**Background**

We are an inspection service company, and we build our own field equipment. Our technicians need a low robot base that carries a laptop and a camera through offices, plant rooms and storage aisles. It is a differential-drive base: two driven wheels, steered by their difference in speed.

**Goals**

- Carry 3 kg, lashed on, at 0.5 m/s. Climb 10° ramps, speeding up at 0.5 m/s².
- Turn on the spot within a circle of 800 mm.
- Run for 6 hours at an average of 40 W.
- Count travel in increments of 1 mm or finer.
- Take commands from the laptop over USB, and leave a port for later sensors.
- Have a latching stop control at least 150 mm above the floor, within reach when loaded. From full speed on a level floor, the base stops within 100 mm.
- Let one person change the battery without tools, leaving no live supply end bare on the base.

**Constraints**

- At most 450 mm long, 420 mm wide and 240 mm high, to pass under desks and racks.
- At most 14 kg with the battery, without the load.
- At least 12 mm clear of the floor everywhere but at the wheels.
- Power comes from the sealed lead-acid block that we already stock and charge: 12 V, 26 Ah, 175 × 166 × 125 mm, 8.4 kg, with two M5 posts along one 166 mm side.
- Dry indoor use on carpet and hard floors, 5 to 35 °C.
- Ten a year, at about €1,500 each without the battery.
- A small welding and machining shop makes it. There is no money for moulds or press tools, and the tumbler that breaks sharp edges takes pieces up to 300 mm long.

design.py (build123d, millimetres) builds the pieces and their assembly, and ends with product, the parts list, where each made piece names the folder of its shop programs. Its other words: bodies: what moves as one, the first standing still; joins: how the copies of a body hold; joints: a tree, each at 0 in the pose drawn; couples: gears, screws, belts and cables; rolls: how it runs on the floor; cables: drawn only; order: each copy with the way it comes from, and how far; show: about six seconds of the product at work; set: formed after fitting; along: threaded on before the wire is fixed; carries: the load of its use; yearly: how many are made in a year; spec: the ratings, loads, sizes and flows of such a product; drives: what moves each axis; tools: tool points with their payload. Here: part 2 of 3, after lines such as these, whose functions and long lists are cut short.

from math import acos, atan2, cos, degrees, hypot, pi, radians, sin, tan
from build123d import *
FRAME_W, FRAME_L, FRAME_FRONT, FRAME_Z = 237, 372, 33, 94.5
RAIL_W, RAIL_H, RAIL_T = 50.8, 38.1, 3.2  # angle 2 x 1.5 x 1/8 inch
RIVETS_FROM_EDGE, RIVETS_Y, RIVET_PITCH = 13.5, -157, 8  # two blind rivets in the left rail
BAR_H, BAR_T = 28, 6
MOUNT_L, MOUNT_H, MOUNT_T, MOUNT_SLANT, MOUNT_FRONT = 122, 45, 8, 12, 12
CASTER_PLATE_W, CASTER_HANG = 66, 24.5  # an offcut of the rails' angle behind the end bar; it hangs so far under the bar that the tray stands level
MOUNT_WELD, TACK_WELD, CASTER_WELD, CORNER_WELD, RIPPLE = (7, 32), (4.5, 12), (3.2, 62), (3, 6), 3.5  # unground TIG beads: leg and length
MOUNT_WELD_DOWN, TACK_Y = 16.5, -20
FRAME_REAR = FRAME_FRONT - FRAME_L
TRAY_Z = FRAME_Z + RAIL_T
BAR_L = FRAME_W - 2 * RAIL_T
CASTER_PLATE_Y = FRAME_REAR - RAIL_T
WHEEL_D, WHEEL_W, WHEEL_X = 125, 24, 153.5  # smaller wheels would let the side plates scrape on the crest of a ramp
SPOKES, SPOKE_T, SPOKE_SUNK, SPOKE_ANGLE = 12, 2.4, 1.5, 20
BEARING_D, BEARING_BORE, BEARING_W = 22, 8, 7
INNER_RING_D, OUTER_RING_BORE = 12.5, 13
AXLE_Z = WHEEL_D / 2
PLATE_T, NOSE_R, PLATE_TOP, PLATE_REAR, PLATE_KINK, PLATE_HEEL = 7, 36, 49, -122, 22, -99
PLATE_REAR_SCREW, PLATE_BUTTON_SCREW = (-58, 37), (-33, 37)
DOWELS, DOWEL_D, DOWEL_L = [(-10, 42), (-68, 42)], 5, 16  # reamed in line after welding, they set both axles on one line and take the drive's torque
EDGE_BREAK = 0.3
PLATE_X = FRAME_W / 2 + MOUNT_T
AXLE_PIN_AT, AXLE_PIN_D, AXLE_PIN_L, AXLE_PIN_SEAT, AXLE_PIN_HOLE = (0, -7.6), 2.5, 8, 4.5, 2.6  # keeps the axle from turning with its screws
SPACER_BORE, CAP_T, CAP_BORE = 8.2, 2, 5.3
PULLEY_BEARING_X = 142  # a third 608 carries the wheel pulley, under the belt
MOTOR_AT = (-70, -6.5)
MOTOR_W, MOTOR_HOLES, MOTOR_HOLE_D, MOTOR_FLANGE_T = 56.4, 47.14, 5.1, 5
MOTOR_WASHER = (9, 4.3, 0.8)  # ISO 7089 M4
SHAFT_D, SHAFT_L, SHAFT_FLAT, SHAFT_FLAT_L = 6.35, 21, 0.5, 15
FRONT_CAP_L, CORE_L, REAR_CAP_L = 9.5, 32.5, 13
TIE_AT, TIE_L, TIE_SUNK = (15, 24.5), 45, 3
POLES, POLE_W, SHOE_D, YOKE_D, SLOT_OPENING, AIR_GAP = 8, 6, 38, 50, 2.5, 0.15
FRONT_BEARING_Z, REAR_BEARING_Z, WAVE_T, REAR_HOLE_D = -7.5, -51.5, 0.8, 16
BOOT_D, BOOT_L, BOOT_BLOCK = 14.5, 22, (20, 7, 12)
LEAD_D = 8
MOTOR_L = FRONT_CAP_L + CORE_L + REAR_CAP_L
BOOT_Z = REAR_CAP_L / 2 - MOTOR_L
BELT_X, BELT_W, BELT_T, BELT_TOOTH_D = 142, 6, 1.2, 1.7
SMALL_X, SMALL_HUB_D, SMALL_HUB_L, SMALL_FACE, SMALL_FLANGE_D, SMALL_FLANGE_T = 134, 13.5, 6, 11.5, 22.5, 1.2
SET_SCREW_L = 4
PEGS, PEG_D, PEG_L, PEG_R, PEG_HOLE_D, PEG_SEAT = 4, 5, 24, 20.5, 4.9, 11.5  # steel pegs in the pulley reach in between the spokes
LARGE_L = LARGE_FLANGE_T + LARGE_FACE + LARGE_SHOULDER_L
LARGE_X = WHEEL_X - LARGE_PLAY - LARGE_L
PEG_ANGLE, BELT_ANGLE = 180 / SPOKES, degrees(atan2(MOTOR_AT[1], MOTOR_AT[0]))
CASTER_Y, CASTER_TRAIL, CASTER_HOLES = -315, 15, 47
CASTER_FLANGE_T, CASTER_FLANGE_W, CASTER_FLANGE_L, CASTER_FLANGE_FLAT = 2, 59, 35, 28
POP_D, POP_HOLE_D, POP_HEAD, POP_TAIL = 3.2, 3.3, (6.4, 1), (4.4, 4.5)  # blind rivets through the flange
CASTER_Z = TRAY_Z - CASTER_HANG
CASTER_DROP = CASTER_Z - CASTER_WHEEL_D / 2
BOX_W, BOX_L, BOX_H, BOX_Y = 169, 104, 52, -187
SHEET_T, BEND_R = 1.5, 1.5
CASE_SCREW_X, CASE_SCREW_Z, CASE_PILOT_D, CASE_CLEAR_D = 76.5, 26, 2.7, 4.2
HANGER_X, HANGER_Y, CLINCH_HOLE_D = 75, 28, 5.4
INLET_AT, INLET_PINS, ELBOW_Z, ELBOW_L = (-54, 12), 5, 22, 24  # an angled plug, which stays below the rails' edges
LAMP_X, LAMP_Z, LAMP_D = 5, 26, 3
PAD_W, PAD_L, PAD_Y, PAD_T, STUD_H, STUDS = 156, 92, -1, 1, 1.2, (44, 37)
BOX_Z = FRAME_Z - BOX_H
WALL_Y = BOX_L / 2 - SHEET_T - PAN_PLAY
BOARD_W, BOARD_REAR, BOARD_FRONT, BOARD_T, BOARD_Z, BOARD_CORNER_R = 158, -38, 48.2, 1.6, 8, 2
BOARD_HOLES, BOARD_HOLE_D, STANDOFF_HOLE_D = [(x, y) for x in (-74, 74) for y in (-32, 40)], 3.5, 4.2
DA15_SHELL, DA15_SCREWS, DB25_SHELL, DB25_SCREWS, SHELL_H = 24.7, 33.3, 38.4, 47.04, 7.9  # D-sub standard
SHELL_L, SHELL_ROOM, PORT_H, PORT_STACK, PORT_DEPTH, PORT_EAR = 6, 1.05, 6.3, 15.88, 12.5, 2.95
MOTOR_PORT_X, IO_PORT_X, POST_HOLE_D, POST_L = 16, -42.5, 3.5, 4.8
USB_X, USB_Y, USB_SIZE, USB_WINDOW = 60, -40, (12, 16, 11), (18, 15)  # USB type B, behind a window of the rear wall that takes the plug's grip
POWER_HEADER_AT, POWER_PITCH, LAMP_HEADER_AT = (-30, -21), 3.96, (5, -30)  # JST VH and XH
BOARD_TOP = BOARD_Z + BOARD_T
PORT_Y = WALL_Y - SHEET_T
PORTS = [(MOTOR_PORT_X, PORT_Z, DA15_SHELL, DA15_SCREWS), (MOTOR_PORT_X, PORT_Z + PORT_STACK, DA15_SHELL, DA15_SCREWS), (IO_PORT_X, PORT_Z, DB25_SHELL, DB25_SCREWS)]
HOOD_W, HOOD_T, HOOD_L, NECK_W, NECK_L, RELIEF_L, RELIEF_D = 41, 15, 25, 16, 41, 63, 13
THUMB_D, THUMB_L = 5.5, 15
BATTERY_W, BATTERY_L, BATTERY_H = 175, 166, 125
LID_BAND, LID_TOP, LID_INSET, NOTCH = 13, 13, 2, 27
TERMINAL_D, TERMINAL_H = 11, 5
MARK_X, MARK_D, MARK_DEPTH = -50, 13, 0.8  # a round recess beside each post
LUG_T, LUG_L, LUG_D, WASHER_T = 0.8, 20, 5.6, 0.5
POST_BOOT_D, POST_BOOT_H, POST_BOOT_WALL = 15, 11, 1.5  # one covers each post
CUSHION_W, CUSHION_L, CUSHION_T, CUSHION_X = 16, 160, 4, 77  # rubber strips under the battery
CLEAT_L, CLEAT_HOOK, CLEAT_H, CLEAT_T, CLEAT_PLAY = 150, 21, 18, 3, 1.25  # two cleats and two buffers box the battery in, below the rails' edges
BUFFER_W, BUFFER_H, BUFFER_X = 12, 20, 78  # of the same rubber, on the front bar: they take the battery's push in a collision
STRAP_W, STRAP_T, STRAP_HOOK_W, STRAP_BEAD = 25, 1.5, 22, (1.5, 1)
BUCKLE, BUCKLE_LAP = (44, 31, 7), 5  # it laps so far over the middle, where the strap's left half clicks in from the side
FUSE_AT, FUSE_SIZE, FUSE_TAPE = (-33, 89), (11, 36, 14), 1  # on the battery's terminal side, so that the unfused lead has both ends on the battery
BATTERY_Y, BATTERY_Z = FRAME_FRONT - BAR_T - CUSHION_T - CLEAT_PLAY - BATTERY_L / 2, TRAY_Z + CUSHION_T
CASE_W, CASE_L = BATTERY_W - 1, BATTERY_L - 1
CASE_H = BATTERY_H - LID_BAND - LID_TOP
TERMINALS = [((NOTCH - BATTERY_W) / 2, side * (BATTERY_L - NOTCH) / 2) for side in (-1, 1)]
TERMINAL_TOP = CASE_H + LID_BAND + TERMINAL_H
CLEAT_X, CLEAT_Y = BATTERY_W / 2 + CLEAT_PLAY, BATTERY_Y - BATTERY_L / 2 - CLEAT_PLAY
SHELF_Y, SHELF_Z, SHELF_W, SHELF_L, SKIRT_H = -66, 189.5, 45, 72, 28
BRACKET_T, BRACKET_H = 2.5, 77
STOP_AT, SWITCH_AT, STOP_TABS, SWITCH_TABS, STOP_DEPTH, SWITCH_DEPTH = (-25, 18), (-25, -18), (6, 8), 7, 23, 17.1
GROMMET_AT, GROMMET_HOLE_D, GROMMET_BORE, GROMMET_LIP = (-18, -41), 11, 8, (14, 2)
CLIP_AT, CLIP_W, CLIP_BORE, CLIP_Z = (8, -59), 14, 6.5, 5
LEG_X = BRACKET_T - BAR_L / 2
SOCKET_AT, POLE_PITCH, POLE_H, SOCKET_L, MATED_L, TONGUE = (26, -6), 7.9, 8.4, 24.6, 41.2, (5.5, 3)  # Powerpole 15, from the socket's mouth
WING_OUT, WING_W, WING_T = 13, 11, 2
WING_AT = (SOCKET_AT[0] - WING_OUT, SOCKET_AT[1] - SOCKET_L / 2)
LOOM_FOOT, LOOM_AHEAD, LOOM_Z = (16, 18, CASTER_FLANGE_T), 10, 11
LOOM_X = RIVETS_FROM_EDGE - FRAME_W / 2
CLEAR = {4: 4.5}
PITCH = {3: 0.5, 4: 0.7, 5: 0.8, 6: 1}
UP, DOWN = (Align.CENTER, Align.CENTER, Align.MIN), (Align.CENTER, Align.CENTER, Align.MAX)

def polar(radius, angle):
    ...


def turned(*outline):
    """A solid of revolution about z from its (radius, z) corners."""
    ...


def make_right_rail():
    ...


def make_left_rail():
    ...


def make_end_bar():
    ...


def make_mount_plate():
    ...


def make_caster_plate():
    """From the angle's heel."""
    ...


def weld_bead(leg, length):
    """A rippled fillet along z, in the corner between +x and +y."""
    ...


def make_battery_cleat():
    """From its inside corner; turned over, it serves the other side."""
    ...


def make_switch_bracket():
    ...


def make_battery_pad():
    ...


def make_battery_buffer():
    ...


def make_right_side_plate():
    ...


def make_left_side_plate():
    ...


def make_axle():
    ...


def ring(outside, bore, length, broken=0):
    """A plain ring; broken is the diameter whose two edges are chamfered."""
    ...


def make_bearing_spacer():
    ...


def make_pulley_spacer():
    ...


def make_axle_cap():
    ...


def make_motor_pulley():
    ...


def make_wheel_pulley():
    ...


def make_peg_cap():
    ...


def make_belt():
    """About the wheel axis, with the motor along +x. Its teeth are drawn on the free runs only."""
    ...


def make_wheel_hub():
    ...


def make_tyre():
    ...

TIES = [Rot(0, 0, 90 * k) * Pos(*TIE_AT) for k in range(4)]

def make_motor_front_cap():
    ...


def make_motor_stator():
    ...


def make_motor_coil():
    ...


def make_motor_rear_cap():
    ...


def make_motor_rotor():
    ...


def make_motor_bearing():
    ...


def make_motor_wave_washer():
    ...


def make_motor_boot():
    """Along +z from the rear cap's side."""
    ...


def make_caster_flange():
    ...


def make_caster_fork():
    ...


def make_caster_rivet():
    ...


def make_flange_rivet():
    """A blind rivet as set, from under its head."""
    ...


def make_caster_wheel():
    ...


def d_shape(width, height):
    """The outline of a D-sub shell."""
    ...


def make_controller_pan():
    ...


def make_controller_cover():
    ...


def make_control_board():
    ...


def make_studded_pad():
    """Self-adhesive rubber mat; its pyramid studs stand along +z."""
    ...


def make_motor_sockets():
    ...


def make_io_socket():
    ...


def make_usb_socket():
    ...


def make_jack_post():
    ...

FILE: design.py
def make_motor_plug():
    """Along +y from the face that meets the jack posts."""
    with BuildPart() as part:
        with BuildSketch():
            with BuildLine():
                Polyline((0, 0), (HOOD_W / 2, 0), (HOOD_W / 2, HOOD_L), (DA15_SCREWS / 2 - THUMB_D / 2 - 0.4, HOOD_L))
                RadiusArc((DA15_SCREWS / 2 - THUMB_D / 2 - 0.4, HOOD_L), (NECK_W / 2, NECK_L), 24)
                Polyline((NECK_W / 2, NECK_L), (0, NECK_L))
                mirror(about=Plane.YZ)
            make_face()
        extrude(amount=HOOD_T / 2, both=True)
        fillet([e for e in part.edges() if abs(e.center().Z) > HOOD_T / 2 - 0.1 and 1 < e.center().Y < NECK_L - 1 and abs(e.center().Y - HOOD_L) > 0.1], 1.5)
        for way in (1, -1):  # the screw barrels lie lower than the grip, which has a shallow shield
            with BuildSketch(Plane.XY.offset(way * HOOD_T / 2)):
                with Locations((0, HOOD_L)), GridLocations(HOOD_W + 3, 0, 2, 1):
                    RectangleRounded(17, 2 * (HOOD_L - 6), 3)
            extrude(amount=-way * 2.5, mode=Mode.SUBTRACT)
            with BuildSketch(Plane.XY.offset(way * HOOD_T / 2)):
                Polygon((-10, 6), (10, 6), (10, 22), (3, 34), (-3, 34), (-10, 22), align=None)
            extrude(amount=-way * 0.4, mode=Mode.SUBTRACT)
        with Locations(Plane((0, NECK_L, 0), x_dir=(1, 0, 0), z_dir=(0, 1, 0))):
            Cone(HOOD_T / 2 - 0.1, RELIEF_D / 2, RELIEF_L - NECK_L, align=UP)
            with Locations(*[(x, 0, 2 + k * 4) for x in (-RELIEF_D / 2, RELIEF_D / 2) for k in range(5)]):
                Box(4, HOOD_T, 1.6, mode=Mode.SUBTRACT)  # slots of the strain relief
            with Locations((0, 0, RELIEF_L - NECK_L)):
                Hole(LEAD_D / 2 + 0.1, 6)
        with BuildSketch(Plane.XZ):
            with GridLocations(DA15_SCREWS, 0, 2, 1):
                Circle(3.2 / 2)
        extrude(amount=-HOOD_L, mode=Mode.SUBTRACT)
    return part.part


def make_motor_plug_shell():
    with BuildPart() as part:
        with BuildSketch(Plane.XZ):
            add(d_shape(DA15_SHELL + 1.4, SHELL_H + 1.4))
            add(d_shape(DA15_SHELL + 0.2, SHELL_H + 0.2), mode=Mode.SUBTRACT)
        extrude(amount=SHELL_L)
    return part.part


def make_thumbscrew():
    with BuildPart() as part:
        Cylinder(3 / 2, HOOD_L + 3, align=DOWN)
        with BuildSketch():
            Circle(THUMB_D / 2)
            with PolarLocations(THUMB_D / 2 + 0.2, 10):
                Circle(0.5, mode=Mode.SUBTRACT)
        extrude(amount=THUMB_L)
    return part.part


def make_power_header():
    """JST VH, side entry; its plug comes from -x."""
    with BuildPart() as part:
        Box(4, 4 * POWER_PITCH, 8.5, align=UP)
        with Locations((-2, 0, 4.5)), GridLocations(0, POWER_PITCH, 1, 4):
            Box(8, 1.1, 1.1, align=(Align.MAX, Align.CENTER, Align.CENTER))
    return part.part


def make_power_housing():
    with BuildPart() as part:
        with Locations((-2, 0, 4.5)):
            Box(13, 4 * POWER_PITCH, 7, align=(Align.MAX, Align.CENTER, Align.CENTER))
            with GridLocations(0, POWER_PITCH, 1, 4):
                Box(8.5, 1.1, 1.07, align=(Align.MAX, Align.CENTER, Align.CENTER), mode=Mode.SUBTRACT)
        with Locations((-4, 0, 8)):
            Box(9, 7, 2, align=(Align.MAX, Align.CENTER, Align.MIN))  # latch, which keys it
    return part.part


def make_lamp_header():
    with BuildPart() as part:
        Box(7.4, 5.8, 7, align=UP)
        with Locations((0, 0, 2)):
            Box(5.8, 4.2, 5, align=UP, mode=Mode.SUBTRACT)
    return part.part


def make_lamp_housing():
    with BuildPart() as part:
        with Locations((0, 0, 2)):
            Box(5.8, 4.23, 7.8, align=UP)
    return part.part


def make_lamp():
    with BuildPart() as part:
        Cylinder(LAMP_D / 2, 5.16, align=UP)
        fillet(part.edges().sort_by(Axis.Z)[-1], 1.4)
        Cylinder(3.8 / 2, 1, align=UP)
        with GridLocations(2.5, 0, 2, 1):
            Box(0.5, 0.5, 4, align=DOWN)
    return part.part


def make_main_switch():
    with BuildPart() as part:
        Box(21, 15, 2, align=UP)
        Box(19, 12.7, 11, align=DOWN)
        with BuildSketch(Plane.XZ):
            Polygon((-8.3, 2), (8.3, 2), (8.3, 5.1), (-8.3, 3), align=None)
        extrude(amount=5, both=True)
        with GridLocations(SWITCH_TABS, 0, 2, 1):
            Box(0.8, 4.8, SWITCH_DEPTH, align=DOWN)
    return part.part


def make_stop_button():
    with BuildPart() as part:
        with Locations((0, 0, 11)):
            Cylinder(29 / 2, 9, align=UP)
        fillet(part.edges().sort_by(Axis.Z)[-1], 5)
        Cylinder(12 / 2, 11, align=UP)
        Cylinder(20 / 2, 5, align=UP)
        Cylinder(16 / 2, 10, align=DOWN)
        Cylinder(14 / 2, 18, align=DOWN)
        with GridLocations(*STOP_TABS, 2, 2):
            Box(2.8, 0.8, STOP_DEPTH, align=DOWN)
    return part.part


def make_power_inlet():
    with BuildPart() as part:
        Cylinder(19 / 2, 2, align=UP)
        with Locations((0, 0, 9)):
            Cylinder(16 / 2, 17, align=DOWN)
            Hole(12.4 / 2, 8)
        with GridLocations(INLET_PINS, INLET_PINS, 2, 2):
            Cylinder(2.5 / 2, 14, align=DOWN)
    return part.part


def make_power_plug():
    with BuildPart() as part:
        add(turned((0, 2), (6.1, 2), (6.1, 9), (8, 9), (8, 3), (9.3, 3), (9.3, 13), (7.5, 13), (7.5, ELBOW_Z + 5), (5.5, ELBOW_Z + 7), (0, ELBOW_Z + 7)))
        with Locations(Plane((0, 0, ELBOW_Z), z_dir=(-1, 0, 0))):
            Cylinder(11 / 2, ELBOW_L, align=UP)
    return part.part


def make_panel_nut():
    with BuildPart() as part:
        with BuildSketch():
            RegularPolygon(19 / 2, 6, major_radius=False)
            Circle(16 / 2, mode=Mode.SUBTRACT)
        extrude(amount=-3)
    return part.part


# ---------------------------------------------------------------- battery


def make_battery_case():
    with BuildPart() as part:
        with BuildSketch():
            RectangleRounded(CASE_W, CASE_L, 2.5)
        extrude(amount=CASE_H)
        with BuildSketch(Plane.XY.offset(CASE_H)):
            RectangleRounded(BATTERY_W, BATTERY_L, 2.5)
        extrude(amount=-2.5)
    return part.part


def make_battery_lid():
    with BuildPart() as part:
        with BuildSketch(Plane.XY.offset(CASE_H)):
            RectangleRounded(BATTERY_W + 1, BATTERY_L + 1, 2.5)
        extrude(amount=LID_BAND)
        with BuildSketch(Plane.XY.offset(CASE_H + LID_BAND)):
            RectangleRounded(BATTERY_W - 2 * LID_INSET, BATTERY_L - 2 * LID_INSET, 2)
            with Locations(*TERMINALS):
                Rectangle(NOTCH, NOTCH, mode=Mode.SUBTRACT)
        extrude(amount=LID_TOP)
        fillet(part.edges().group_by(Axis.Z)[-1], 0.8)
        with BuildSketch(Plane.XY.offset(BATTERY_H)):  # seam of the valve cover
            Rectangle(BATTERY_W - 12, BATTERY_L - 2 * NOTCH - 4)
            Rectangle(BATTERY_W - 13, BATTERY_L - 2 * NOTCH - 5, mode=Mode.SUBTRACT)
        extrude(amount=-0.5, mode=Mode.SUBTRACT)
        with Locations(*[(x, y, CASE_H + LID_BAND) for x, y in TERMINALS]):
            Hole(TERMINAL_D / 2)
        with Locations(*[(MARK_X, y, BATTERY_H) for _, y in TERMINALS]):
            Hole(MARK_D / 2, MARK_DEPTH)
    return part.part


def make_battery_terminal():
    with BuildPart() as part:
        Cylinder(TERMINAL_D / 2, LID_BAND + TERMINAL_H, align=DOWN)
        Hole(5 / 2, 2 * TERMINAL_H - 1)
    return part.part


def make_ring_lug():
    with BuildPart() as part:
        with BuildSketch():
            Circle(5)
            Rectangle(LUG_L / 2, 4, align=(Align.MAX, Align.CENTER))
            Circle(CAP_BORE / 2, mode=Mode.SUBTRACT)
        extrude(amount=LUG_T)
        with Locations((-LUG_L, 0, 2)):
            Cylinder(LUG_D / 2, LUG_L / 2 + 1, rotation=(0, 90, 0), align=UP)
    return part.part


def make_post_boot():
    """From the top of the post, which it grips; its sleeve is open underneath, and lies over the lug."""
    floor = 0.5 - TERMINAL_H
    with BuildPart() as part:
        with Locations((0, 0, floor)):
            Cylinder(POST_BOOT_D / 2, POST_BOOT_H, align=UP)
            Box(LUG_L, LUG_D + 2 * POST_BOOT_WALL, POST_BOOT_H, align=(Align.MAX, Align.CENTER, Align.MIN))
            fillet(part.edges().group_by(Axis.Z)[-1], 1)
            Cylinder(TERMINAL_D / 2 - 0.2, POST_BOOT_H - POST_BOOT_WALL, align=UP, mode=Mode.SUBTRACT)
            Box(LUG_L, LUG_D, POST_BOOT_H - POST_BOOT_WALL, align=(Align.MAX, Align.CENTER, Align.MIN), mode=Mode.SUBTRACT)
    return part.part


def make_battery_strap():
    """The right half, from the middle of the battery's underside. Its hook has a lip behind the cleat, where a pull on the strap keeps it; its other end has a bead for the buckle."""
    out, lid_x, lid_z = CLEAT_X + CLEAT_T, (BATTERY_W + 1) / 2, CASE_H + LID_BAND
    top_x, rim, slot = BATTERY_W / 2 - LID_INSET, CLEAT_H - CUSHION_T, CLEAT_H / 2 - CUSHION_T
    (bead_l, bead_h), top = STRAP_BEAD, BATTERY_H + STRAP_T
    with BuildPart() as part:
        with BuildSketch(Plane.XZ):
            Polygon((1, BATTERY_H), (top_x, BATTERY_H), (lid_x, lid_z), (out, rim), (out, 1),
                    (out + STRAP_T, 1), (out + STRAP_T, rim), (lid_x + STRAP_T, lid_z), (top_x + STRAP_T, top), (1 + bead_l, top), (1 + bead_l, top + bead_h), (1, top), align=None)
        extrude(amount=STRAP_W / 2, both=True)
        with BuildSketch(Plane.XZ):
            Polygon((out + STRAP_T / 2, slot + 0.7), (out + STRAP_T / 2, slot + 1.9), (CLEAT_X, slot + 1.9), (CLEAT_X, slot + 3.3),
                    (CLEAT_X - 1.2, slot + 3.3), (CLEAT_X - 1.2, slot + 0.7), align=None)
        extrude(amount=STRAP_HOOK_W / 2, both=True)
    return part.part


def make_strap_buckle():
    """From the middle of the strap's top; a groove underneath takes the beads of both halves."""
    bead_l, bead_h = STRAP_BEAD
    with BuildPart() as part:
        with Locations((BUCKLE[0] / 2 - BUCKLE_LAP, 0, 0)):
            Box(*BUCKLE, align=UP)
        chamfer(part.edges().group_by(Axis.Z)[-1], 1.5)
        Box(2 * (1 + bead_l + 0.1), BUCKLE[1], bead_h + 0.2, align=UP, mode=Mode.SUBTRACT)
    return part.part


def make_fuse_holder():
    """On its foam tape, with the leads along y; the cap pulls off toward -x."""
    width, length, height = FUSE_SIZE
    with BuildPart() as part:
        with Locations((0, 0, FUSE_TAPE + height / 2)):
            Box(width, length, height)
            Box(1.5 * width, length - 10, height - 2, align=(Align.MAX, Align.CENTER, Align.CENTER))
        fillet(part.edges().filter_by(Axis.X), 2)
        Box(width, length - 4, FUSE_TAPE, align=UP)
    return part.part


def make_battery_socket():
    """On its mounting face; its mouth lies at y = 0 and looks along +y."""
    with BuildPart() as part:
        Box(2 * POLE_PITCH, SOCKET_L, POLE_H, align=(Align.CENTER, Align.MAX, Align.MIN))
        with BuildSketch():
            with Locations((-WING_OUT, -SOCKET_L / 2)):
                SlotCenterPoint((WING_OUT / 4, 0), (0, 0), WING_W)
                Circle(CLEAR[4] / 2, mode=Mode.SUBTRACT)
        extrude(amount=WING_T)
        with BuildSketch(Plane.XZ):
            with Locations((0, TONGUE[1])), GridLocations(POLE_PITCH, 0, 2, 1):  # off centre, which keys it
                Rectangle(*TONGUE)
        extrude(amount=2 * SOCKET_L - MATED_L, mode=Mode.SUBTRACT)
    return part.part


def make_battery_plug():
    """As it sits in its socket."""
    with BuildPart() as part:
        Box(2 * POLE_PITCH, MATED_L - SOCKET_L, POLE_H, align=(Align.CENTER, Align.MIN, Align.MIN))
        with BuildSketch(Plane.XZ):
            with Locations((0, TONGUE[1])), GridLocations(POLE_PITCH, 0, 2, 1):
                Rectangle(TONGUE[0], TONGUE[1] + 0.03)
        extrude(amount=2 * SOCKET_L - MATED_L)
        chamfer(part.edges().group_by(Axis.Y)[0], EDGE_BREAK)
    return part.part


def make_grommet():
    with BuildPart() as part:
        Cylinder(GROMMET_LIP[0] / 2, BRACKET_T + 2 * GROMMET_LIP[1])
        fillet(part.edges().filter_by(GeomType.CIRCLE), 1)
        Cylinder(GROMMET_LIP[0], BRACKET_T, mode=Mode.SUBTRACT)
        Cylinder(GROMMET_HOLE_D / 2, BRACKET_T)
        Hole(GROMMET_BORE / 2)
    return part.part


def make_cable_clip():
    """On its adhesive face, with the leads along x."""
    with BuildPart() as part:
        Box(CLIP_W, CLIP_W, CLIP_Z - CLIP_BORE / 2, align=UP)
        with BuildSketch(Plane.YZ):
            with Locations((0, CLIP_Z)):
                Circle(CLIP_BORE / 2 + 1)
                Circle(CLIP_BORE / 2, mode=Mode.SUBTRACT)
                Rectangle(CLIP_BORE, 1, align=(Align.MIN, Align.CENTER), mode=Mode.SUBTRACT)
        extrude(amount=CLIP_W / 4, both=True)
    return part.part


def make_loom_clip():
    """From between its two rivets, with the loom along y."""
    width, length, thickness = LOOM_FOOT
    with BuildPart() as part:
        with BuildSketch():
            with Locations((0, LOOM_AHEAD / 2)):
                RectangleRounded(width, length, thickness)
            with GridLocations(RIVET_PITCH, 0, 2, 1):
                Circle(POP_HOLE_D / 2, mode=Mode.SUBTRACT)
        extrude(amount=thickness)
        with BuildSketch(Plane.XZ.offset(-LOOM_AHEAD)):
            Rectangle(thickness, LOOM_Z, align=(Align.CENTER, Align.MIN))
            with Locations((0, LOOM_Z)):
                Circle(CLIP_BORE / 2 + 1)
                Circle(CLIP_BORE / 2, mode=Mode.SUBTRACT)
                Rectangle(1, CLIP_BORE, align=(Align.CENTER, Align.MIN), mode=Mode.SUBTRACT)
        extrude(amount=CLIP_W / 4, both=True)
    return part.part


# ---------------------------------------------------------------- standard parts


def screw(d, length, head_d, head_h, crown, key=0):
    """A screw with a round head, edged by crown, and a hexagon socket or else a cross recess."""
    with BuildPart() as part:
        Cylinder(head_d / 2, head_h, align=UP)
        fillet(part.edges().sort_by(Axis.Z)[-1], crown)
        Cylinder(d / 2, length, align=DOWN)
        chamfer(part.edges().filter_by(GeomType.CIRCLE).sort_by(Axis.Z)[0], d / 10)
        with BuildSketch(Plane.XY.offset(head_h)):
            if key:
                RegularPolygon(key / 2, 6, major_radius=False)
            else:
                Rectangle(d, d / 5)
                Rectangle(d / 5, d)
        extrude(amount=-0.55 * head_h, mode=Mode.SUBTRACT)
    return part.part


def dowel(d, length):
    with BuildPart() as part:
        Cylinder(d / 2, length, align=UP)
        chamfer(part.edges().filter_by(GeomType.CIRCLE), d / 10)
    return part.part


def make_set_screw():
    with BuildPart() as part:
        Cylinder(3 / 2, SET_SCREW_L, align=DOWN)
        chamfer(part.edges().filter_by(GeomType.CIRCLE).sort_by(Axis.Z)[0], 0.36)
        with BuildSketch():
            RegularPolygon(1.5 / 2, 6, major_radius=False)
        extrude(amount=-1.6, mode=Mode.SUBTRACT)
    return part.part


def make_terminal_bolt():
    with BuildPart() as part:
        with BuildSketch():
            RegularPolygon(8 / 2, 6, major_radius=False)
        extrude(amount=3.5)
        Cylinder(5 / 2, 8, align=DOWN)
    return part.part


def make_clinch_nut():
    with BuildPart() as part:
        Cylinder(7.9 / 2, 2, align=UP)
        Cylinder(CLINCH_HOLE_D / 2, 0.9, align=DOWN)
        Hole(4 / 2)
    return part.part


# ---------------------------------------------------------------- places


SIDES = (1, -1)  # right, left
FLIP = Rot(180, 0, 0)
BOX = Pos(0, BOX_Y, BOX_Z)
CASTER = Pos(0, CASTER_Y, CASTER_Z)
BATTERY = Pos(0, BATTERY_Y, BATTERY_Z)
BRACKET = Pos(-BAR_L / 2, SHELF_Y, SHELF_Z)
FUSE = BATTERY * Plane((-CASE_W / 2, *FUSE_AT), x_dir=(0, 0, -1), z_dir=(-1, 0, 0)).location
LOOM_CLIP = Pos(LOOM_X, RIVETS_Y, TRAY_Z)
PLUG_Y = WALL_Y + POST_L


def outward(side, x, at=(0, 0)):
    """A place on one side, x from the middle and at from the wheel axis, with its z pointing outward."""
    return Pos(side * x, at[0], AXLE_Z + at[1]) * Rot(0, side * 90, 0)


def upright(side, x):
    """A plate's place on the wheel axis: its y points up and its z outward."""
    return Plane((side * x, 0, AXLE_Z), x_dir=(0, side, 0), z_dir=(side, 0, 0)).location


def on_wheel(side, x):
    return outward(side, x) * Rot(0, 0, SPOKE_ANGLE)


def on_motor(side, z=0):
    return outward(side, PLATE_X + z, MOTOR_AT)


def on_rotor(side, x):
    """Turned so that the two set screws face down and to the rear."""
    return outward(side, x, MOTOR_AT) * Rot(0, 0, -90 if side > 0 else 180)


def on_wall(way, x, z, out=0):
    """A place on the pan's forward (1) or rear (-1) wall, with its z pointing out of the case."""
    return BOX * Pos(x, way * (WALL_Y + out), z) * Rot(-way * 90, 0, 0)


def on_cover(at, z=0):
    return BOX * Pos(*at, BOX_H + z)


def on_shelf(at, z=0):
    return BRACKET * Pos(*at, z)


def on_leg(at, z=0):
    """A place on the inner face of the switch bracket's leg: its y points up and its z inward."""
    return Plane((LEG_X + z, SHELF_Y + at[0], SHELF_Z + at[1]), x_dir=(0, 1, 0), z_dir=(1, 0, 0)).location


def in_corner(at, one, other):
    """A bead's place, from the ways in which its two legs run."""
    return Plane(at, x_dir=one, z_dir=Vector(one).cross(Vector(other))).location


def mount_weld_place(side, way):
    """At the front (1) or rear (-1) end of a mount plate."""
    y = MOUNT_FRONT - MOUNT_L * (way < 0) - MOUNT_WELD_DOWN * tan(radians(MOUNT_SLANT))
    return in_corner((side * FRAME_W / 2, y, FRAME_Z + RAIL_H - MOUNT_WELD_DOWN), (side, 0, 0), (0, *polar(way, -MOUNT_SLANT)))


def thread(male, d, start, end, pitch=None):
    return {"male": male, "d": d, "pitch": pitch or PITCH[d], "from": list(start), "to": list(end)}


def copies(name, *numbers):
    return [f"{name}-{n}" for n in numbers]


def of_side(name, k, count=1):
    """The copies of a piece on the right (k = 0) or left (k = 1) side, of which each side has count."""
    return copies(name, *range(k * count + 1, (k + 1) * count + 1))


def put(names, way=None, travel=0):
    return {"put": names if isinstance(names, list) else [names]} | ({"from": list(way), "travel": travel} if way else {})


def cable(d, finish, *points):
    return {"d": d, "finish": finish, "through": [["frame", list(at), list(way)] for at, way in points]}


def in_box(x, y, z):
    return x, BOX_Y + y, BOX_Z + z


if __name__ == "__main__":
    end_bar, mount_plate, battery_pad, buffer = make_end_bar(), make_mount_plate(), make_battery_pad(), make_battery_buffer()
    axle, spacer, pulley_spacer, axle_cap, belt = make_axle(), make_bearing_spacer(), make_pulley_spacer(), make_axle_cap(), make_belt()
    motor_pulley, wheel_pulley, hub, tyre = make_motor_pulley(), make_wheel_pulley(), make_wheel_hub(), make_tyre()
    inner_ring, outer_ring = ring(INNER_RING_D, BEARING_BORE, BEARING_W, BEARING_BORE), ring(BEARING_D, OUTER_RING_BORE, BEARING_W, BEARING_D)
    front_cap, stator, coil, rear_cap, rotor = make_motor_front_cap(), make_motor_stator(), make_motor_coil(), make_motor_rear_cap(), make_motor_rotor()
    motor_bearing, wave_washer, boot, tie_screw = make_motor_bearing(), make_motor_wave_washer(), make_motor_boot(), screw(3, TIE_L, 5.6, 2.4, 1.2)
    plug, plug_shell, thumbscrew, jack_post = make_motor_plug(), make_motor_plug_shell(), make_thumbscrew(), make_jack_post()
    m4x12, m5x10 = screw(4, 12, 7, 4, 0.4, 3), screw(5, 10, 8.5, 5, 0.5, 4)
    button_screw, m4x8, flange_rivet, motor_washer = screw(6, 14, 10.5, 3.3, 2.8, 4), screw(4, 8, 7.6, 2.2, 1.9, 2.5), make_flange_rivet(), ring(*MOTOR_WASHER)
    plate_dowel, axle_pin, peg, peg_cap = dowel(DOWEL_D, DOWEL_L), dowel(AXLE_PIN_D, AXLE_PIN_L), dowel(PEG_D, PEG_L), make_peg_cap()
    cleat, mount_weld, tack_weld, corner_weld = make_battery_cleat(), weld_bead(*MOUNT_WELD), weld_bead(*TACK_WELD), weld_bead(*CORNER_WELD)
    board_screw, case_screw = screw(3, 6, 5.6, 2.4, 1.2), screw(3.5, 6.5, 6.6, 2.9, 1.2)
    rear_screw, set_screw, clinch_nut, standoff = screw(5, 14, 9.5, 2.75, 2.4, 3), make_set_screw(), make_clinch_nut(), ring(STANDOFF_HOLE_D, 3, BOARD_Z)
    terminal, lug, washer, terminal_bolt, panel_nut = make_battery_terminal(), make_ring_lug(), ring(10, CAP_BORE, WASHER_T), make_terminal_bolt(), make_panel_nut()
    battery_strap = make_battery_strap()

    bearing_places = [outward(s, x) for s in SIDES for x in (PULLEY_BEARING_X, WHEEL_X, WHEEL_X + WHEEL_W - BEARING_W)]
    motor_holes = [Pos(x * MOTOR_HOLES / 2, y * MOTOR_HOLES / 2) for x in SIDES for y in SIDES]
    set_screw_places = [Rot(0, 0, a) * Pos(SHAFT_D / 2 - flat + SET_SCREW_L, 0, SMALL_HUB_L / 2) * Rot(0, 90, 0) for a, flat in ((0, SHAFT_FLAT), (90, 0))]
    peg_places = [on_wheel(s, LARGE_X + LARGE_L) * Pos(*polar(PEG_R, PEG_ANGLE + k * 360 / PEGS)) for s in SIDES for k in range(PEGS)]
    bar_middles = FRAME_FRONT - BAR_T / 2, FRAME_REAR + BAR_T / 2
    hangers = [(x * HANGER_X, y * HANGER_Y) for x in SIDES for y in SIDES]
    plug_places = [BOX * Pos(x, PLUG_Y, z) for x, z, *_ in PORTS[:2]]
    caster_axle = CASTER * Pos(0, CASTER_TRAIL, -CASTER_DROP) * Rot(0, 90, 0)

    assembly = Compound(children=[
        Pos(FRAME_W / 2, 0, FRAME_Z) * make_right_rail(),  # Right rail-1
        Pos(-FRAME_W / 2, 0, FRAME_Z) * make_left_rail(),  # Left rail-1
        *[Pos(0, y, TRAY_Z + BAR_H / 2) * end_bar for y in bar_middles],  # End bar
        *[upright(1, s * (FRAME_W + MOUNT_T) / 2 - MOUNT_T / 2) * mount_plate for s in SIDES],  # Mount plate
        Pos(0, CASTER_PLATE_Y, CASTER_Z) * make_caster_plate(),  # Caster plate-1
        *[Pos(s * CLEAT_X, CLEAT_Y, TRAY_Z + CLEAT_H / 2) * Rot(0, 90 - 90 * s, 0) * cleat for s in SIDES],  # Battery cleat
        BRACKET * make_switch_bracket(),  # Switch bracket-1
        *[mount_weld_place(s, way) * mount_weld for s in SIDES for way in SIDES],  # Mount weld
        *[in_corner((s * FRAME_W / 2, TACK_Y, FRAME_Z), (-s, 0, 0), (0, 0, -1)) * tack_weld for s in SIDES],  # Tack weld
        *[in_corner((s * CASTER_PLATE_W / 2, FRAME_REAR, (TRAY_Z + CASTER_Z + RAIL_H) / 2), (s, 0, 0), (0, -1, 0)) * tack_weld for s in SIDES],  # Tack weld
        in_corner((0, FRAME_REAR, CASTER_Z + RAIL_H), (0, -1, 0), (0, 0, 1)) * weld_bead(*CASTER_WELD),  # Caster weld-1
        *[in_corner((s * (FRAME_W / 2 - RAIL_W), y, TRAY_Z), (-s, 0, 0), (0, 0, -1)) * corner_weld for y in bar_middles for s in SIDES],  # Corner weld
        *[outward(s, BAR_L / 2, at) * plate_dowel for s in SIDES for at in DOWELS],  # Plate dowel
        upright(1, PLATE_X) * make_right_side_plate(),  # Right side plate-1
        upright(-1, PLATE_X) * make_left_side_plate(),  # Left side plate-1
        *[outward(s, PLATE_X + PLATE_T, PLATE_REAR_SCREW) * rear_screw for s in SIDES],  # Rear plate screw
        *[outward(s, PLATE_X + PLATE_T, PLATE_BUTTON_SCREW) * button_screw for s in SIDES],  # Button plate screw
        *[on_motor(s) * front_cap for s in SIDES],  # Motor front cap
        *[on_motor(s) * stator for s in SIDES],  # Motor stator

        *[on_motor(s, -FRONT_CAP_L - CORE_L / 2) * Rot(0, 0, k * 360 / POLES) * coil for s in SIDES for k in range(POLES)],  # Motor coil
        *[on_motor(s) * rear_cap for s in SIDES],  # Motor rear cap
        *[on_rotor(s, PLATE_X) * rotor for s in SIDES],  # Motor rotor
        *[on_motor(s, z) * motor_bearing for s in SIDES for z in (FRONT_BEARING_Z, REAR_BEARING_Z)],  # Motor bearing
        *[on_motor(s, REAR_BEARING_Z - WAVE_T) * wave_washer for s in SIDES],  # Motor wave washer
        *[on_motor(s, -TIE_SUNK) * tie * tie_screw for s in SIDES for tie in TIES],  # Motor tie screw
        *[on_motor(s, BOOT_Z) * Pos(0, -MOTOR_W / 2) * Rot(90, 0, 0) * boot for s in SIDES],  # Motor boot
        *[on_motor(s, -MOTOR_FLANGE_T) * hole * FLIP * motor_washer for s in SIDES for hole in motor_holes],  # Motor washer
        *[on_motor(s, -MOTOR_FLANGE_T - MOTOR_WASHER[2]) * hole * FLIP * m4x12 for s in SIDES for hole in motor_holes],  # Motor screw
        *[on_rotor(s, SMALL_X) * motor_pulley for s in SIDES],  # Motor pulley
        *[on_rotor(s, SMALL_X) * place * set_screw for s in SIDES for place in set_screw_places],  # Set screw
        *[upright(1, s * (BELT_X + BELT_W / 2) - BELT_W / 2) * Rot(0, 0, BELT_ANGLE) * belt for s in SIDES],  # Belt
        *[upright(s, PLATE_X + PLATE_T) * axle for s in SIDES],  # Axle
        *[outward(s, PLATE_X + PLATE_T - AXLE_PIN_SEAT, AXLE_PIN_AT) * axle_pin for s in SIDES],  # Axle pin
        *[outward(s, PLATE_X) * FLIP * m4x12 for s in SIDES],  # Axle screw
        *[on_wheel(s, WHEEL_X) * hub for s in SIDES],  # Wheel hub
        *[on_wheel(s, WHEEL_X) * tyre for s in SIDES],  # Tyre
        *[place * inner_ring for place in bearing_places],  # Bearing inner ring
        *[place * outer_ring for place in bearing_places],  # Bearing outer ring
        *[outward(s, WHEEL_X + BEARING_W) * spacer for s in SIDES],  # Bearing spacer
        *[on_wheel(s, LARGE_X) * wheel_pulley for s in SIDES],  # Wheel pulley
        *[place * Pos(0, 0, -PEG_SEAT) * peg for place in peg_places],  # Drive peg
        *[place * peg_cap for place in peg_places],  # Peg cap
        *[outward(s, PULLEY_BEARING_X + BEARING_W) * pulley_spacer for s in SIDES],  # Pulley spacer
        *[outward(s, WHEEL_X + WHEEL_W) * axle_cap for s in SIDES],  # Axle cap
        *[outward(s, WHEEL_X + WHEEL_W + CAP_T) * m5x10 for s in SIDES],  # Wheel screw
        CASTER * make_caster_flange(),  # Caster flange-1
        CASTER * make_caster_fork(),  # Caster fork-1
        caster_axle * make_caster_rivet(),  # Caster rivet-1
        caster_axle * make_caster_wheel(),  # Caster wheel-1
        *[CASTER * Pos(s * CASTER_HOLES / 2, 0, -CASTER_FLANGE_T) * flange_rivet for s in SIDES],  # Flange rivet
        BOX * make_controller_pan(),  # Controller pan-1
        BOX * make_controller_cover(),  # Controller cover-1
        BOX * Pos(0, PAD_Y) * FLIP * make_studded_pad(),  # Studded pad-1
        *[BOX * Pos(*at) * standoff for at in BOARD_HOLES],  # Standoff
        BOX * Pos(0, 0, BOARD_Z) * make_control_board(),  # Control board-1
        *[BOX * Pos(*at, BOARD_TOP) * board_screw for at in BOARD_HOLES],  # Board screw
        BOX * Pos(MOTOR_PORT_X, PORT_Y, BOARD_TOP) * make_motor_sockets(),  # Motor sockets-1
        BOX * Pos(IO_PORT_X, PORT_Y, BOARD_TOP) * make_io_socket(),  # Sensor socket-1
        BOX * Pos(USB_X, USB_Y, BOARD_TOP) * Rot(0, 0, 180) * make_usb_socket(),  # USB socket-1
        *[on_wall(1, x + s * screws / 2, z) * jack_post for x, z, _, screws in PORTS for s in SIDES],  # Jack post
        BOX * Pos(*POWER_HEADER_AT, BOARD_TOP) * make_power_header(),  # Power header-1
        BOX * Pos(*POWER_HEADER_AT, BOARD_TOP) * make_power_housing(),  # Power header plug-1
        BOX * Pos(*LAMP_HEADER_AT, BOARD_TOP) * make_lamp_header(),  # Lamp header-1
        BOX * Pos(*LAMP_HEADER_AT, BOARD_TOP) * make_lamp_housing(),  # Lamp header plug-1
        on_wall(-1, LAMP_X, LAMP_Z, -SHEET_T - 1) * make_lamp(),  # Lamp-1
        on_shelf(SWITCH_AT) * make_main_switch(),  # Main switch-1
        on_shelf(STOP_AT) * make_stop_button(),  # Stop button-1
        on_cover(INLET_AT) * make_power_inlet(),  # Power inlet-1
        *[place * panel_nut for place in (on_shelf(STOP_AT, -BRACKET_T), on_cover(INLET_AT, -SHEET_T))],  # Panel nut
        *[on_cover(at, -SHEET_T) * FLIP * clinch_nut for at in hangers],  # Clinch nut
        on_leg(WING_AT, -BRACKET_T) * FLIP * clinch_nut,  # Clinch nut-5
        *[on_wall(way, s * CASE_SCREW_X, CASE_SCREW_Z, SHEET_T) * case_screw for way in SIDES for s in SIDES],  # Case screw
        *[on_cover(at, RAIL_T) * m4x8 for at in hangers],  # Controller screw
        *[place * plug for place in plug_places],  # Motor plug
        *[place * plug_shell for place in plug_places],  # Motor plug shell
        *[place * Pos(s * DA15_SCREWS / 2, HOOD_L) * Rot(-90, 0, 0) * thumbscrew for place in plug_places for s in SIDES],  # Thumbscrew
        *[Pos(s * CUSHION_X, BATTERY_Y, TRAY_Z) * battery_pad for s in SIDES],  # Battery pad
        *[Pos(s * BUFFER_X, FRAME_FRONT - BAR_T, TRAY_Z + BAR_H / 2) * Rot(90, 0, 0) * buffer for s in SIDES],  # Battery buffer
        BATTERY * make_battery_case(),  # Battery case-1
        BATTERY * make_battery_lid(),  # Battery lid-1
        *[BATTERY * Pos(*at, TERMINAL_TOP) * terminal for at in TERMINALS],  # Battery terminal
        *[BATTERY * Pos(*at, TERMINAL_TOP) * lug for at in TERMINALS],  # Ring lug
        *[BATTERY * Pos(*at, TERMINAL_TOP + LUG_T) * washer for at in TERMINALS],  # Terminal washer
        *[BATTERY * Pos(*at, TERMINAL_TOP + LUG_T + WASHER_T) * terminal_bolt for at in TERMINALS],  # Terminal bolt
        BATTERY * Pos(*TERMINALS[0], TERMINAL_TOP) * make_post_boot(),  # Post boot-1
        BATTERY * Pos(*TERMINALS[1], TERMINAL_TOP) * make_post_boot(),  # Minus boot-1
        *[BATTERY * Rot(0, 0, 90 - 90 * s) * battery_strap for s in SIDES],  # Battery strap
        BATTERY * Pos(0, 0, BATTERY_H + STRAP_T) * make_strap_buckle(),  # Strap buckle-1
        FUSE * make_fuse_holder(),  # Fuse holder-1
        on_leg(SOCKET_AT) * make_battery_plug(),  # Battery plug-1
        on_leg(SOCKET_AT) * make_battery_socket(),  # Battery socket-1
        on_leg(WING_AT, WING_T) * m4x8,  # Socket screw-1
        on_leg(GROMMET_AT, -BRACKET_T / 2) * make_grommet(),  # Grommet-1
        on_leg(CLIP_AT) * make_cable_clip(),  # Cable clip-1
        LOOM_CLIP * make_loom_clip(),  # Loom clip-1
        *[LOOM_CLIP * Pos(s * RIVET_PITCH / 2, 0, -RAIL_T) * flange_rivet for s in SIDES],  # Clip rivet
        on_cover(INLET_AT) * make_power_plug(),  # Power plug-1
    ])

ALUMINIUM, SHEET, STAINLESS = "aluminium 6061-T6", "aluminium 5052-H32", "stainless steel 303"
MOTOR = "stepper motor NEMA 23 x 55, 1.8 deg, 2.5 A, 1.1 N m"
WHEEL = "scooter wheel 125 x 24 for 608 bearings, twelve spokes"
SWIVEL = "swivel castor 50, two-hole flange, 30 kg"
BLOCK = "sealed lead-acid battery 12 V 26 Ah"
PLUG = "moulded D-sub plug DA-15 with thumbscrews, 5 A a pin"
RIVET = "blind rivet ISO 15977 3.2 x 10"
STRAP = "strap 25 with a hand buckle and two flat hooks"
FILLER = "TIG filler rod ER5356, as laid"
X, Y, Z = (1, 0, 0), (0, 1, 0), (0, 0, 1)
BACK, BELOW, LEFT = (0, -1, 0), (0, 0, -1), (-1, 0, 0)
NAMES = ("right", "left")
MOTOR_Y, MOTOR_Z = MOTOR_AT[0], AXLE_Z + MOTOR_AT[1]
TRACK = 2 * WHEEL_X + WHEEL_W


def made(folder, material, finish):
    return {"folder": folder, "material": material, "finish": finish}


def bought(name, material, finish, grams, *threads):
    return {"bought": name, "material": material, "finish": finish, "grams": grams} | ({"threads": list(threads)} if threads else {})


def drive_unit(k):
    """The steps that build one side's drive and hang it on the frame. Each of its screws goes in with medium threadlocker."""
    name, out, inward = NAMES[k], (SIDES[k], 0, 0), (-SIDES[k], 0, 0)
    one = lambda piece, count=1: of_side(piece, k, count)
    motor = [c for piece, count in (("front cap", 1), ("stator", 1), ("coil", POLES), ("rear cap", 1), ("rotor", 1), ("bearing", 2), ("wave washer", 1), ("tie screw", 4), ("boot", 1)) for c in one(f"Motor {piece}", count)]
    bearings = [list(pair) for pair in zip(one("Bearing inner ring", 3), one("Bearing outer ring", 3))]
    return [
        {"group": f"{name} motor", "steps": [put(motor)]},
        {"group": f"{name} drive", "steps": [
            put(f"{name.title()} side plate-1"), put(one("Axle pin"), out, 10), put(one("Axle"), out, 15), put(one("Axle screw"), inward, 20),
            put(f"@{name} motor", inward, 40), put(one("Motor washer", 4), inward, 70), put(one("Motor screw", 4), inward, 70)]},
        put(f"@{name} drive", out, 70),
        put(one("Rear plate screw") + one("Button plate screw"), out, 25),
        {"group": f"{name} pulley", "steps": [put(one("Wheel pulley")), put(bearings[0], inward, 15), put(one("Drive peg", PEGS), out, 20), put(one("Peg cap", PEGS), out, 20)]},
        put(f"@{name} pulley", out, 50),
        # The belt slides on to the wheel pulley's open side, and the motor pulley goes in through its loop, hub first: it passes no flange. Then the motor is slid back and tightened.
        put(one("Belt"), out, 45),
        put(one("Motor pulley"), out, 25),
        *[put(c, way, 10) for c, way in zip(one("Set screw", 2), (BACK, BELOW)[::SIDES[k]])],
        put(one("Pulley spacer"), out, 35),
        {"group": f"{name} wheel", "steps": [put(one("Wheel hub") + one("Tyre")), put(bearings[1], inward, 15), put(one("Bearing spacer"), out, 25), put(bearings[2], out, 15)]},
        put(f"@{name} wheel", out, 50),
        put(one("Axle cap"), out, 10),
        put(one("Wheel screw"), out, 20),
    ]


PLUG_END = BOX_Y + PLUG_Y + RELIEF_L
BOOT_X, BOOT_END = PLATE_X + BOOT_Z, MOTOR_Y - MOTOR_W / 2 - BOOT_L
LUG_X, LUG_Z = TERMINALS[0][0] - LUG_L, BATTERY_Z + TERMINAL_TOP + 2
PLUS_Y, MINUS_Y = (BATTERY_Y + y for _, y in TERMINALS)
FUSE_IN, FUSE_OUT = (tuple((FUSE * Pos(0, s * FUSE_SIZE[1] / 2, FUSE_TAPE + FUSE_SIZE[2] / 2)).position) for s in SIDES)
PLUG_PLUS, PLUG_MINUS, SOCKET_PLUS, SOCKET_MINUS = (tuple((on_leg(SOCKET_AT, POLE_H / 2) * Pos(s * POLE_PITCH / 2, y)).position) for y in (MATED_L - SOCKET_L, -SOCKET_L) for s in (-1, 1))
GROMMET_Y, GROMMET_Z = SHELF_Y + GROMMET_AT[0], SHELF_Z + GROMMET_AT[1]
CLIP = tuple(on_leg(CLIP_AT, CLIP_Z).position)
SWITCH_IN, SWITCH_OUT = (tuple((on_shelf(SWITCH_AT, -SWITCH_DEPTH) * Pos(s * SWITCH_TABS / 2, 0)).position) for s in SIDES)
VM_IN, VM_OUT, RUN_IN, RUN_OUT = (tuple((on_shelf(STOP_AT, -STOP_DEPTH) * Pos(x * STOP_TABS[0] / 2, y * STOP_TABS[1] / 2)).position) for y in (-1, 1) for x in (-1, 1))
POLE = [in_box(POWER_HEADER_AT[0] - 15, POWER_HEADER_AT[1] + (1.5 - k) * POWER_PITCH, BOARD_TOP + 4.5) for k in range(4)]
INLET_PIN = [in_box(INLET_AT[0] + x * INLET_PINS / 2, INLET_AT[1] + y * INLET_PINS / 2, BOX_H - 14) for x, y in ((1, -1), (-1, -1), (-1, 1), (1, 1))]


def beside(at, x, y, z):
    return at[0] + x, at[1] + y, at[2] + z


def to_plug(across, up):
    """One lead of the loom, from the clip on the rail to the power plug."""
    y, z = RIVETS_Y + LOOM_AHEAD, TRAY_Z + LOOM_Z + up
    return [((LOOM_X + across, y + 5, z), BACK), ((LOOM_X + across, y - 5, z), BACK), ((INLET_AT[0] - ELBOW_L, BOX_Y + INLET_AT[1] + across, FRAME_Z + ELBOW_Z + up), X)]


def from_stop(tab, across, up):
    """One lead from a tab of the stop button, through the grommet, into the loom."""
    y, z = GROMMET_Y + across, GROMMET_Z - 1 - up
    return [(tab, BELOW), ((tab[0] + 1, tab[1] - 15, z + 1), BACK), ((LEG_X - 6, y, z), X), ((LEG_X + 2, y, z), X), ((LEG_X + 12 + across, GROMMET_Y - 11, z - 9), (0, -0.7, -0.7)), *to_plug(across, up)]


def service_loop(k):
    """One lead from the inlet to J1, laid in a loop under the cover and away from the braking resistors."""
    out, z = 2 * k, BOX_H - 15 - 2 * k
    return [(INLET_PIN[k], BELOW), (in_box(-45 - out, 2 - out, 29 - k), (0.7, -0.7, 0)), (in_box(-22, -6 - out, z), X), (in_box(-6 - out, -24, z), BACK), (in_box(-24, out - 45, z), LEFT),
            (in_box(-54, out - 45, z), LEFT), (in_box(out - 72, -30 - k, 25 - k), (0, 0.7, -0.7)), (beside(POLE[k], -9, 0, 0), X), (POLE[k], X)]


product = {
    "name": "Differential-drive robot base with a welded aluminium frame",
    "yearly": 10,
    "pieces": {
        "Right rail": made("right_rail", ALUMINIUM, "aluminium"),
        "Left rail": made("left_rail", ALUMINIUM, "aluminium"),
        "End bar": made("end_bar", ALUMINIUM, "aluminium"),
        "Mount plate": made("mount_plate", ALUMINIUM, "aluminium"),
        "Caster plate": made("caster_plate", ALUMINIUM, "aluminium"),
        "Battery cleat": made("battery_cleat", SHEET, "aluminium"),
        "Switch bracket": made("switch_bracket", SHEET, "aluminium"),
        "Right side plate": made("right_side_plate", ALUMINIUM, "aluminium"),
        "Left side plate": made("left_side_plate", ALUMINIUM, "aluminium"),
        "Axle": made("axle", STAINLESS, "stainless steel"),
        "Bearing spacer": made("bearing_spacer", ALUMINIUM, "aluminium"),
        "Pulley spacer": made("pulley_spacer", ALUMINIUM, "aluminium"),
        "Axle cap": made("axle_cap", STAINLESS, "stainless steel"),
        "Wheel pulley": made("wheel_pulley", "acetal (POM)", "black plastic"),
        "Controller pan": made("controller_pan", SHEET, "aluminium"),
        "Controller cover": made("controller_cover", SHEET, "aluminium"),
        "Control board": made("control_board", "FR4", "green plastic"),
        "Battery pad": made("battery_pad", "rubber EPDM", "black rubber"),
        "Battery buffer": made("battery_buffer", "rubber EPDM", "black rubber"),
        "Motor front cap": bought(MOTOR, "aluminium", "aluminium", 48),
        "Motor stator": bought(MOTOR, "steel", "#151515 paint", 265),
        "Motor coil": bought(MOTOR, "copper", "copper", 9),
        "Motor rear cap": bought(MOTOR, "aluminium", "aluminium", 45, *[thread(False, 3, (*tuple(t.position)[:2], REAR_CAP_L - MOTOR_L), (*tuple(t.position)[:2], 4 - MOTOR_L)) for t in TIES]),
        "Motor rotor": bought(MOTOR, "steel", "steel", 155),
        "Motor bearing": bought(MOTOR, "steel", "steel", 11),
        "Motor wave washer": bought(MOTOR, "steel", "steel", 0.5),
        "Motor tie screw": bought(MOTOR, "steel", "blackened steel", 2.5, thread(True, 3, (0, 0, 0), (0, 0, -TIE_L))),
        "Motor boot": bought(MOTOR, "PVC", "black plastic", 3),
        "Motor pulley": bought("timing pulley 3MGT, 18 teeth, bore 6.35, one flange", "aluminium", "#1e1e20 anodised", 7,
                               *[thread(False, 3, (*polar(SMALL_HUB_D / 2, a), SMALL_HUB_L / 2), (*polar(SHAFT_D / 2, a), SMALL_HUB_L / 2)) for a in (0, 90)]),
        "Belt": bought("toothed belt GT3 285-3MGT-6", "rubber", "#262626 rubber", 4),
        "Peg cap": bought("rubber end cap for a 5 rod, 9 x 14.5, 80 Shore A", "rubber", "black rubber", 0.8),
        "Mount weld": bought(FILLER, "aluminium", "aluminium", 2.8),
        "Tack weld": bought(FILLER, "aluminium", "aluminium", 0.4),
        "Caster weld": bought(FILLER, "aluminium", "aluminium", 1.2),
        "Corner weld": bought(FILLER, "aluminium", "aluminium", 0.1),
        "Wheel hub": bought(WHEEL, "PA6", "#8b9894 plastic", 80),
        "Tyre": bought(WHEEL, "polyurethane", "#2d5c78 plastic", 105),
        "Bearing inner ring": {"bought": "BEARING 608"},
        "Bearing outer ring": {"bought": "BEARING 608"},
        "Caster flange": bought(SWIVEL, "steel", "zinc steel", 40),
        "Caster fork": bought(SWIVEL, "steel", "chrome", 35),
        "Caster rivet": bought(SWIVEL, "steel", "zinc steel", 5),
        "Caster wheel": bought(SWIVEL, "polyurethane", "#80806e plastic", 28),
        "Studded pad": bought("self-adhesive studded rubber mat 156 x 92", "rubber", "#242424 rubber", 28),
        "Motor sockets": bought("stacked D-sub socket 2 x DA-15, right angle, with board locks, 5 A a pin", "PBT", "zinc steel", 24, *[thread(False, 3, (s * DA15_SCREWS / 2, 0, z), (s * DA15_SCREWS / 2, -SHELL_L, z)) for s in SIDES for z in (PORT_H, PORT_H + PORT_STACK)]),
        "Sensor socket": bought("D-sub socket DB-25, right angle, with board locks", "PBT", "zinc steel", 14, *[thread(False, 3, (s * DB25_SCREWS / 2, 0, PORT_H), (s * DB25_SCREWS / 2, -SHELL_L, PORT_H)) for s in SIDES]),
        "USB socket": bought("USB socket type B, right angle", "PBT", "zinc steel", 4),
        "Jack post": bought("D-sub jack post M3", "brass", "nickel", 0.8, thread(True, 3, (0, 0, 0), (0, 0, -SHELL_L)), thread(False, 3, (0, 0, POST_L), (0, 0, 0.8))),
        "Motor plug": bought(PLUG, "PVC", "#2a2c2c plastic", 22),
        "Motor plug shell": bought(PLUG, "steel", "zinc steel", 1.8),
        "Thumbscrew": bought(PLUG, "steel", "#2a2c2c plastic", 2, thread(True, 3, (0, 0, -HOOD_L + 1), (0, 0, -HOOD_L - 3))),
        "Power header": bought("connector JST VH header, 4 poles, side entry, 10 A", "PA6", "white plastic", 1.5),
        "Power header plug": bought("connector JST VH housing with crimp contacts, 4 poles, 10 A", "PA6", "white plastic", 1.5),
        "Lamp header": bought("connector JST XH header, 2 poles", "PA6", "white plastic", 0.3),
        "Lamp header plug": bought("connector JST XH housing with crimp contacts, 2 poles", "PA6", "white plastic", 0.3),
        "Lamp": {"bought": "LED 3", "finish": "clear"},
        "Main switch": {"bought": "SWITCH rocker", "finish": "black plastic"},
        "Stop button": bought("emergency stop switch 16 mm, latching, two normally closed contacts, 24 V 10 A", "PA6", "red plastic", 18, thread(True, 16, (0, 0, 0), (0, 0, -10), 1)),
        "Power inlet": bought("round panel socket M16, 4 poles, keyed, 10 A", "zinc", "nickel", 10, thread(True, 16, (0, 0, 0), (0, 0, -8), 1), thread(True, 16, (0, 0, 2), (0, 0, 9), 1)),
        "Power plug": bought("angled cable plug M16 with cord grip, 4 poles, keyed, 10 A", "zinc", "nickel", 22, thread(False, 16, (0, 0, 3), (0, 0, 9), 1)),
        "Panel nut": bought("panel nut M16 x 1", "brass", "nickel", 2.5, thread(False, 16, (0, 0, 0), (0, 0, -3), 1)),
        "Battery case": bought(BLOCK, "ABS", "#c4c3b0 plastic", 7900),
        "Battery lid": bought(BLOCK, "ABS", "#2f6582 plastic", 450),
        "Battery terminal": bought(BLOCK, "brass", "nickel", 13, thread(False, 5, (0, 0, 0), (0, 0, 1 - 2 * TERMINAL_H))),
        "Ring lug": bought("insulated ring terminal M5 for 1.5 mm2", "copper", "tin", 1.2),
        "Post boot": bought("insulating boot for a battery post M5", "rubber", "red rubber", 2),
        "Minus boot": bought("insulating boot for a battery post M5, black", "rubber", "black rubber", 2),
        "Battery strap": bought(STRAP, "PA6", "black plastic", 15),
        "Strap buckle": bought(STRAP, "PA6", "black plastic", 15),
        "Fuse holder": bought("self-adhesive in-line blade fuse holder with fuse 7.5 A", "PVC", "black plastic", 12),
        "Battery plug": bought("connector Powerpole 15, plug of two poles, keyed, 15 A", "PC", "red plastic", 5),
        "Battery socket": bought("connector Powerpole 15, socket of two poles with mounting wing, keyed, 15 A", "PC", "red plastic", 6),
        "Grommet": bought("cable grommet 8 for a hole of 11", "rubber", "black rubber", 0.6),
        "Cable clip": bought("self-adhesive cable clip 6.5", "PA6", "black plastic", 0.6),
        "Loom clip": bought("cable clip 6.5 on a two-hole foot", "aluminium", "aluminium", 2),
        "Flange rivet": bought(RIVET, "aluminium", "aluminium", 0.3) | {"set": True},
        "Clip rivet": bought(RIVET, "aluminium", "aluminium", 0.3) | {"set": True},
        "Plate dowel": {"bought": "ISO2338 5x16"},
        "Axle pin": {"bought": "ISO2338 2.5x8"},
        "Drive peg": {"bought": "ISO2338 5x24"},
        "Motor washer": {"bought": "ISO7089 M4"},
        "Terminal washer": {"bought": "DIN137 M5"},
        "Terminal bolt": {"bought": "ISO4017 M5x8"},
        "Motor screw": {"bought": "ISO4762 M4x12", "finish": "blackened steel"},
        "Axle screw": {"bought": "ISO4762 M4x12", "finish": "blackened steel"},
        "Wheel screw": {"bought": "ISO4762 M5x10", "finish": "blackened steel"},
        "Set screw": {"bought": "ISO4026 M3x4", "finish": "blackened steel"},
        "Button plate screw": {"bought": "ISO7380 M6x14", "finish": "blackened steel"},
        "Rear plate screw": {"bought": "ISO7380 M5x14", "finish": "zinc steel"},
        "Socket screw": {"bought": "ISO7380 M4x8", "finish": "zinc steel"},
        "Controller screw": {"bought": "ISO7380 M4x8", "finish": "zinc steel"},
        "Case screw": {"bought": "TAPPING 3.5x6.5"},
        "Board screw": {"bought": "ISO7045 M3x6"},
        "Standoff": {"bought": "STANDOFF M3x8"},
        "Clinch nut": {"bought": "CLINCH M4"},
    },
    "bodies": {
        "frame": ["Right rail-1", "Left rail-1"],
        **{f"{name} wheel": [c for piece, count in (("Wheel hub", 1), ("Tyre", 1), ("Bearing outer ring", 3), ("Wheel pulley", 1), ("Drive peg", PEGS), ("Peg cap", PEGS)) for c in of_side(piece, k, count)] for k, name in enumerate(NAMES)},
        **{f"{name} rotor": of_side("Motor rotor", k) + of_side("Motor pulley", k) + of_side("Set screw", k, 2) for k, name in enumerate(NAMES)},
        "caster fork": ["Caster fork-1", "Caster rivet-1"],
        "caster wheel": ["Caster wheel-1"],
    },
    "joins": [
        # The frame's seams are TIG fillets, left unground; the beads inside the tray are not drawn
        *[[f"{name.title()} rail-1", other, "weld"] for k, name in enumerate(NAMES) for other in ("End bar-1", "End bar-2", f"Mount plate-{k + 1}", f"Battery cleat-{k + 1}")],
        ["Caster plate-1", "End bar-2", "weld"],
        ["Switch bracket-1", "Left rail-1", "weld"],
        *[[c, f"Mount plate-{k + 1}", "weld"] for k in range(2) for c in of_side("Mount weld", k, 2) + of_side("Tack weld", k)],
        *[[c, "Caster plate-1", "weld"] for c in ("Caster weld-1", *copies("Tack weld", 3, 4))],
        *[[c, f"End bar-{k + 1}", "weld"] for k in range(2) for c in of_side("Corner weld", k, 2)],
        *[[c, "Caster plate-1", "stake"] for c in copies("Flange rivet", 1, 2)],
        *[[c, "Loom clip-1", "stake"] for c in copies("Clip rivet", 1, 2)],
        *[[c, f"Mount plate-{k + 1}", "press"] for k in range(2) for c in of_side("Plate dowel", k, 2)],
        *[[f"Axle pin-{k + 1}", f"{name.title()} side plate-1", "press"] for k, name in enumerate(NAMES)],
        *[[c, f"{seat}-{k + 1}", "press"] for k in range(2) for c, seat in zip(of_side("Bearing outer ring", k, 3), ("Wheel pulley", "Wheel hub", "Wheel hub"))],
        *[[c, f"Wheel pulley-{k + 1}", "press"] for k in range(2) for c in of_side("Drive peg", k, PEGS)],
        *[[f"Peg cap-{n + 1}", other, "press"] for n in range(2 * PEGS) for other in (f"Drive peg-{n + 1}", f"Wheel hub-{n // PEGS + 1}")],
        # Standoffs and nuts are self-clinching
        *[[c, "Controller pan-1", "press"] for c in of_side("Standoff", 0, 4)],
        *[[c, "Controller cover-1", "press"] for c in of_side("Clinch nut", 0, 4)],
        ["Clinch nut-5", "Switch bracket-1", "press"],
        *[[c, "Control board-1", "solder"] for c in ("Motor sockets-1", "Sensor socket-1", "USB socket-1", "Power header-1", "Lamp header-1")],
        # The two plugs are held by their contacts and a latch
        ["Power header plug-1", "Power header-1", "press"],
        ["Lamp header plug-1", "Lamp header-1", "press"],
        # The battery's plug is held by its contact springs, and lets go at about 25 N
        ["Battery plug-1", "Battery socket-1", "press"],
        ["Fuse holder-1", "Battery case-1", "glue"],
        ["Lamp-1", "Controller pan-1", "glue"],
        ["Main switch-1", "Switch bracket-1", "snap"],
        ["Grommet-1", "Switch bracket-1", "snap"],
        ["Cable clip-1", "Switch bracket-1", "glue"],
        ["Studded pad-1", "Controller pan-1", "glue"],
        *[[f"Battery pad-{k + 1}", f"{name.title()} rail-1", "glue"] for k, name in enumerate(NAMES)],
        *[[c, "End bar-1", "glue"] for c in copies("Battery buffer", 1, 2)],
        # The battery comes with its lid and posts sealed in resin.
        *[[c, "Battery lid-1", "glue"] for c in ("Battery case-1", *copies("Battery terminal", 1, 2))],
        *[["Battery case-1", c, "rests"] for c in copies("Battery pad", 1, 2)],
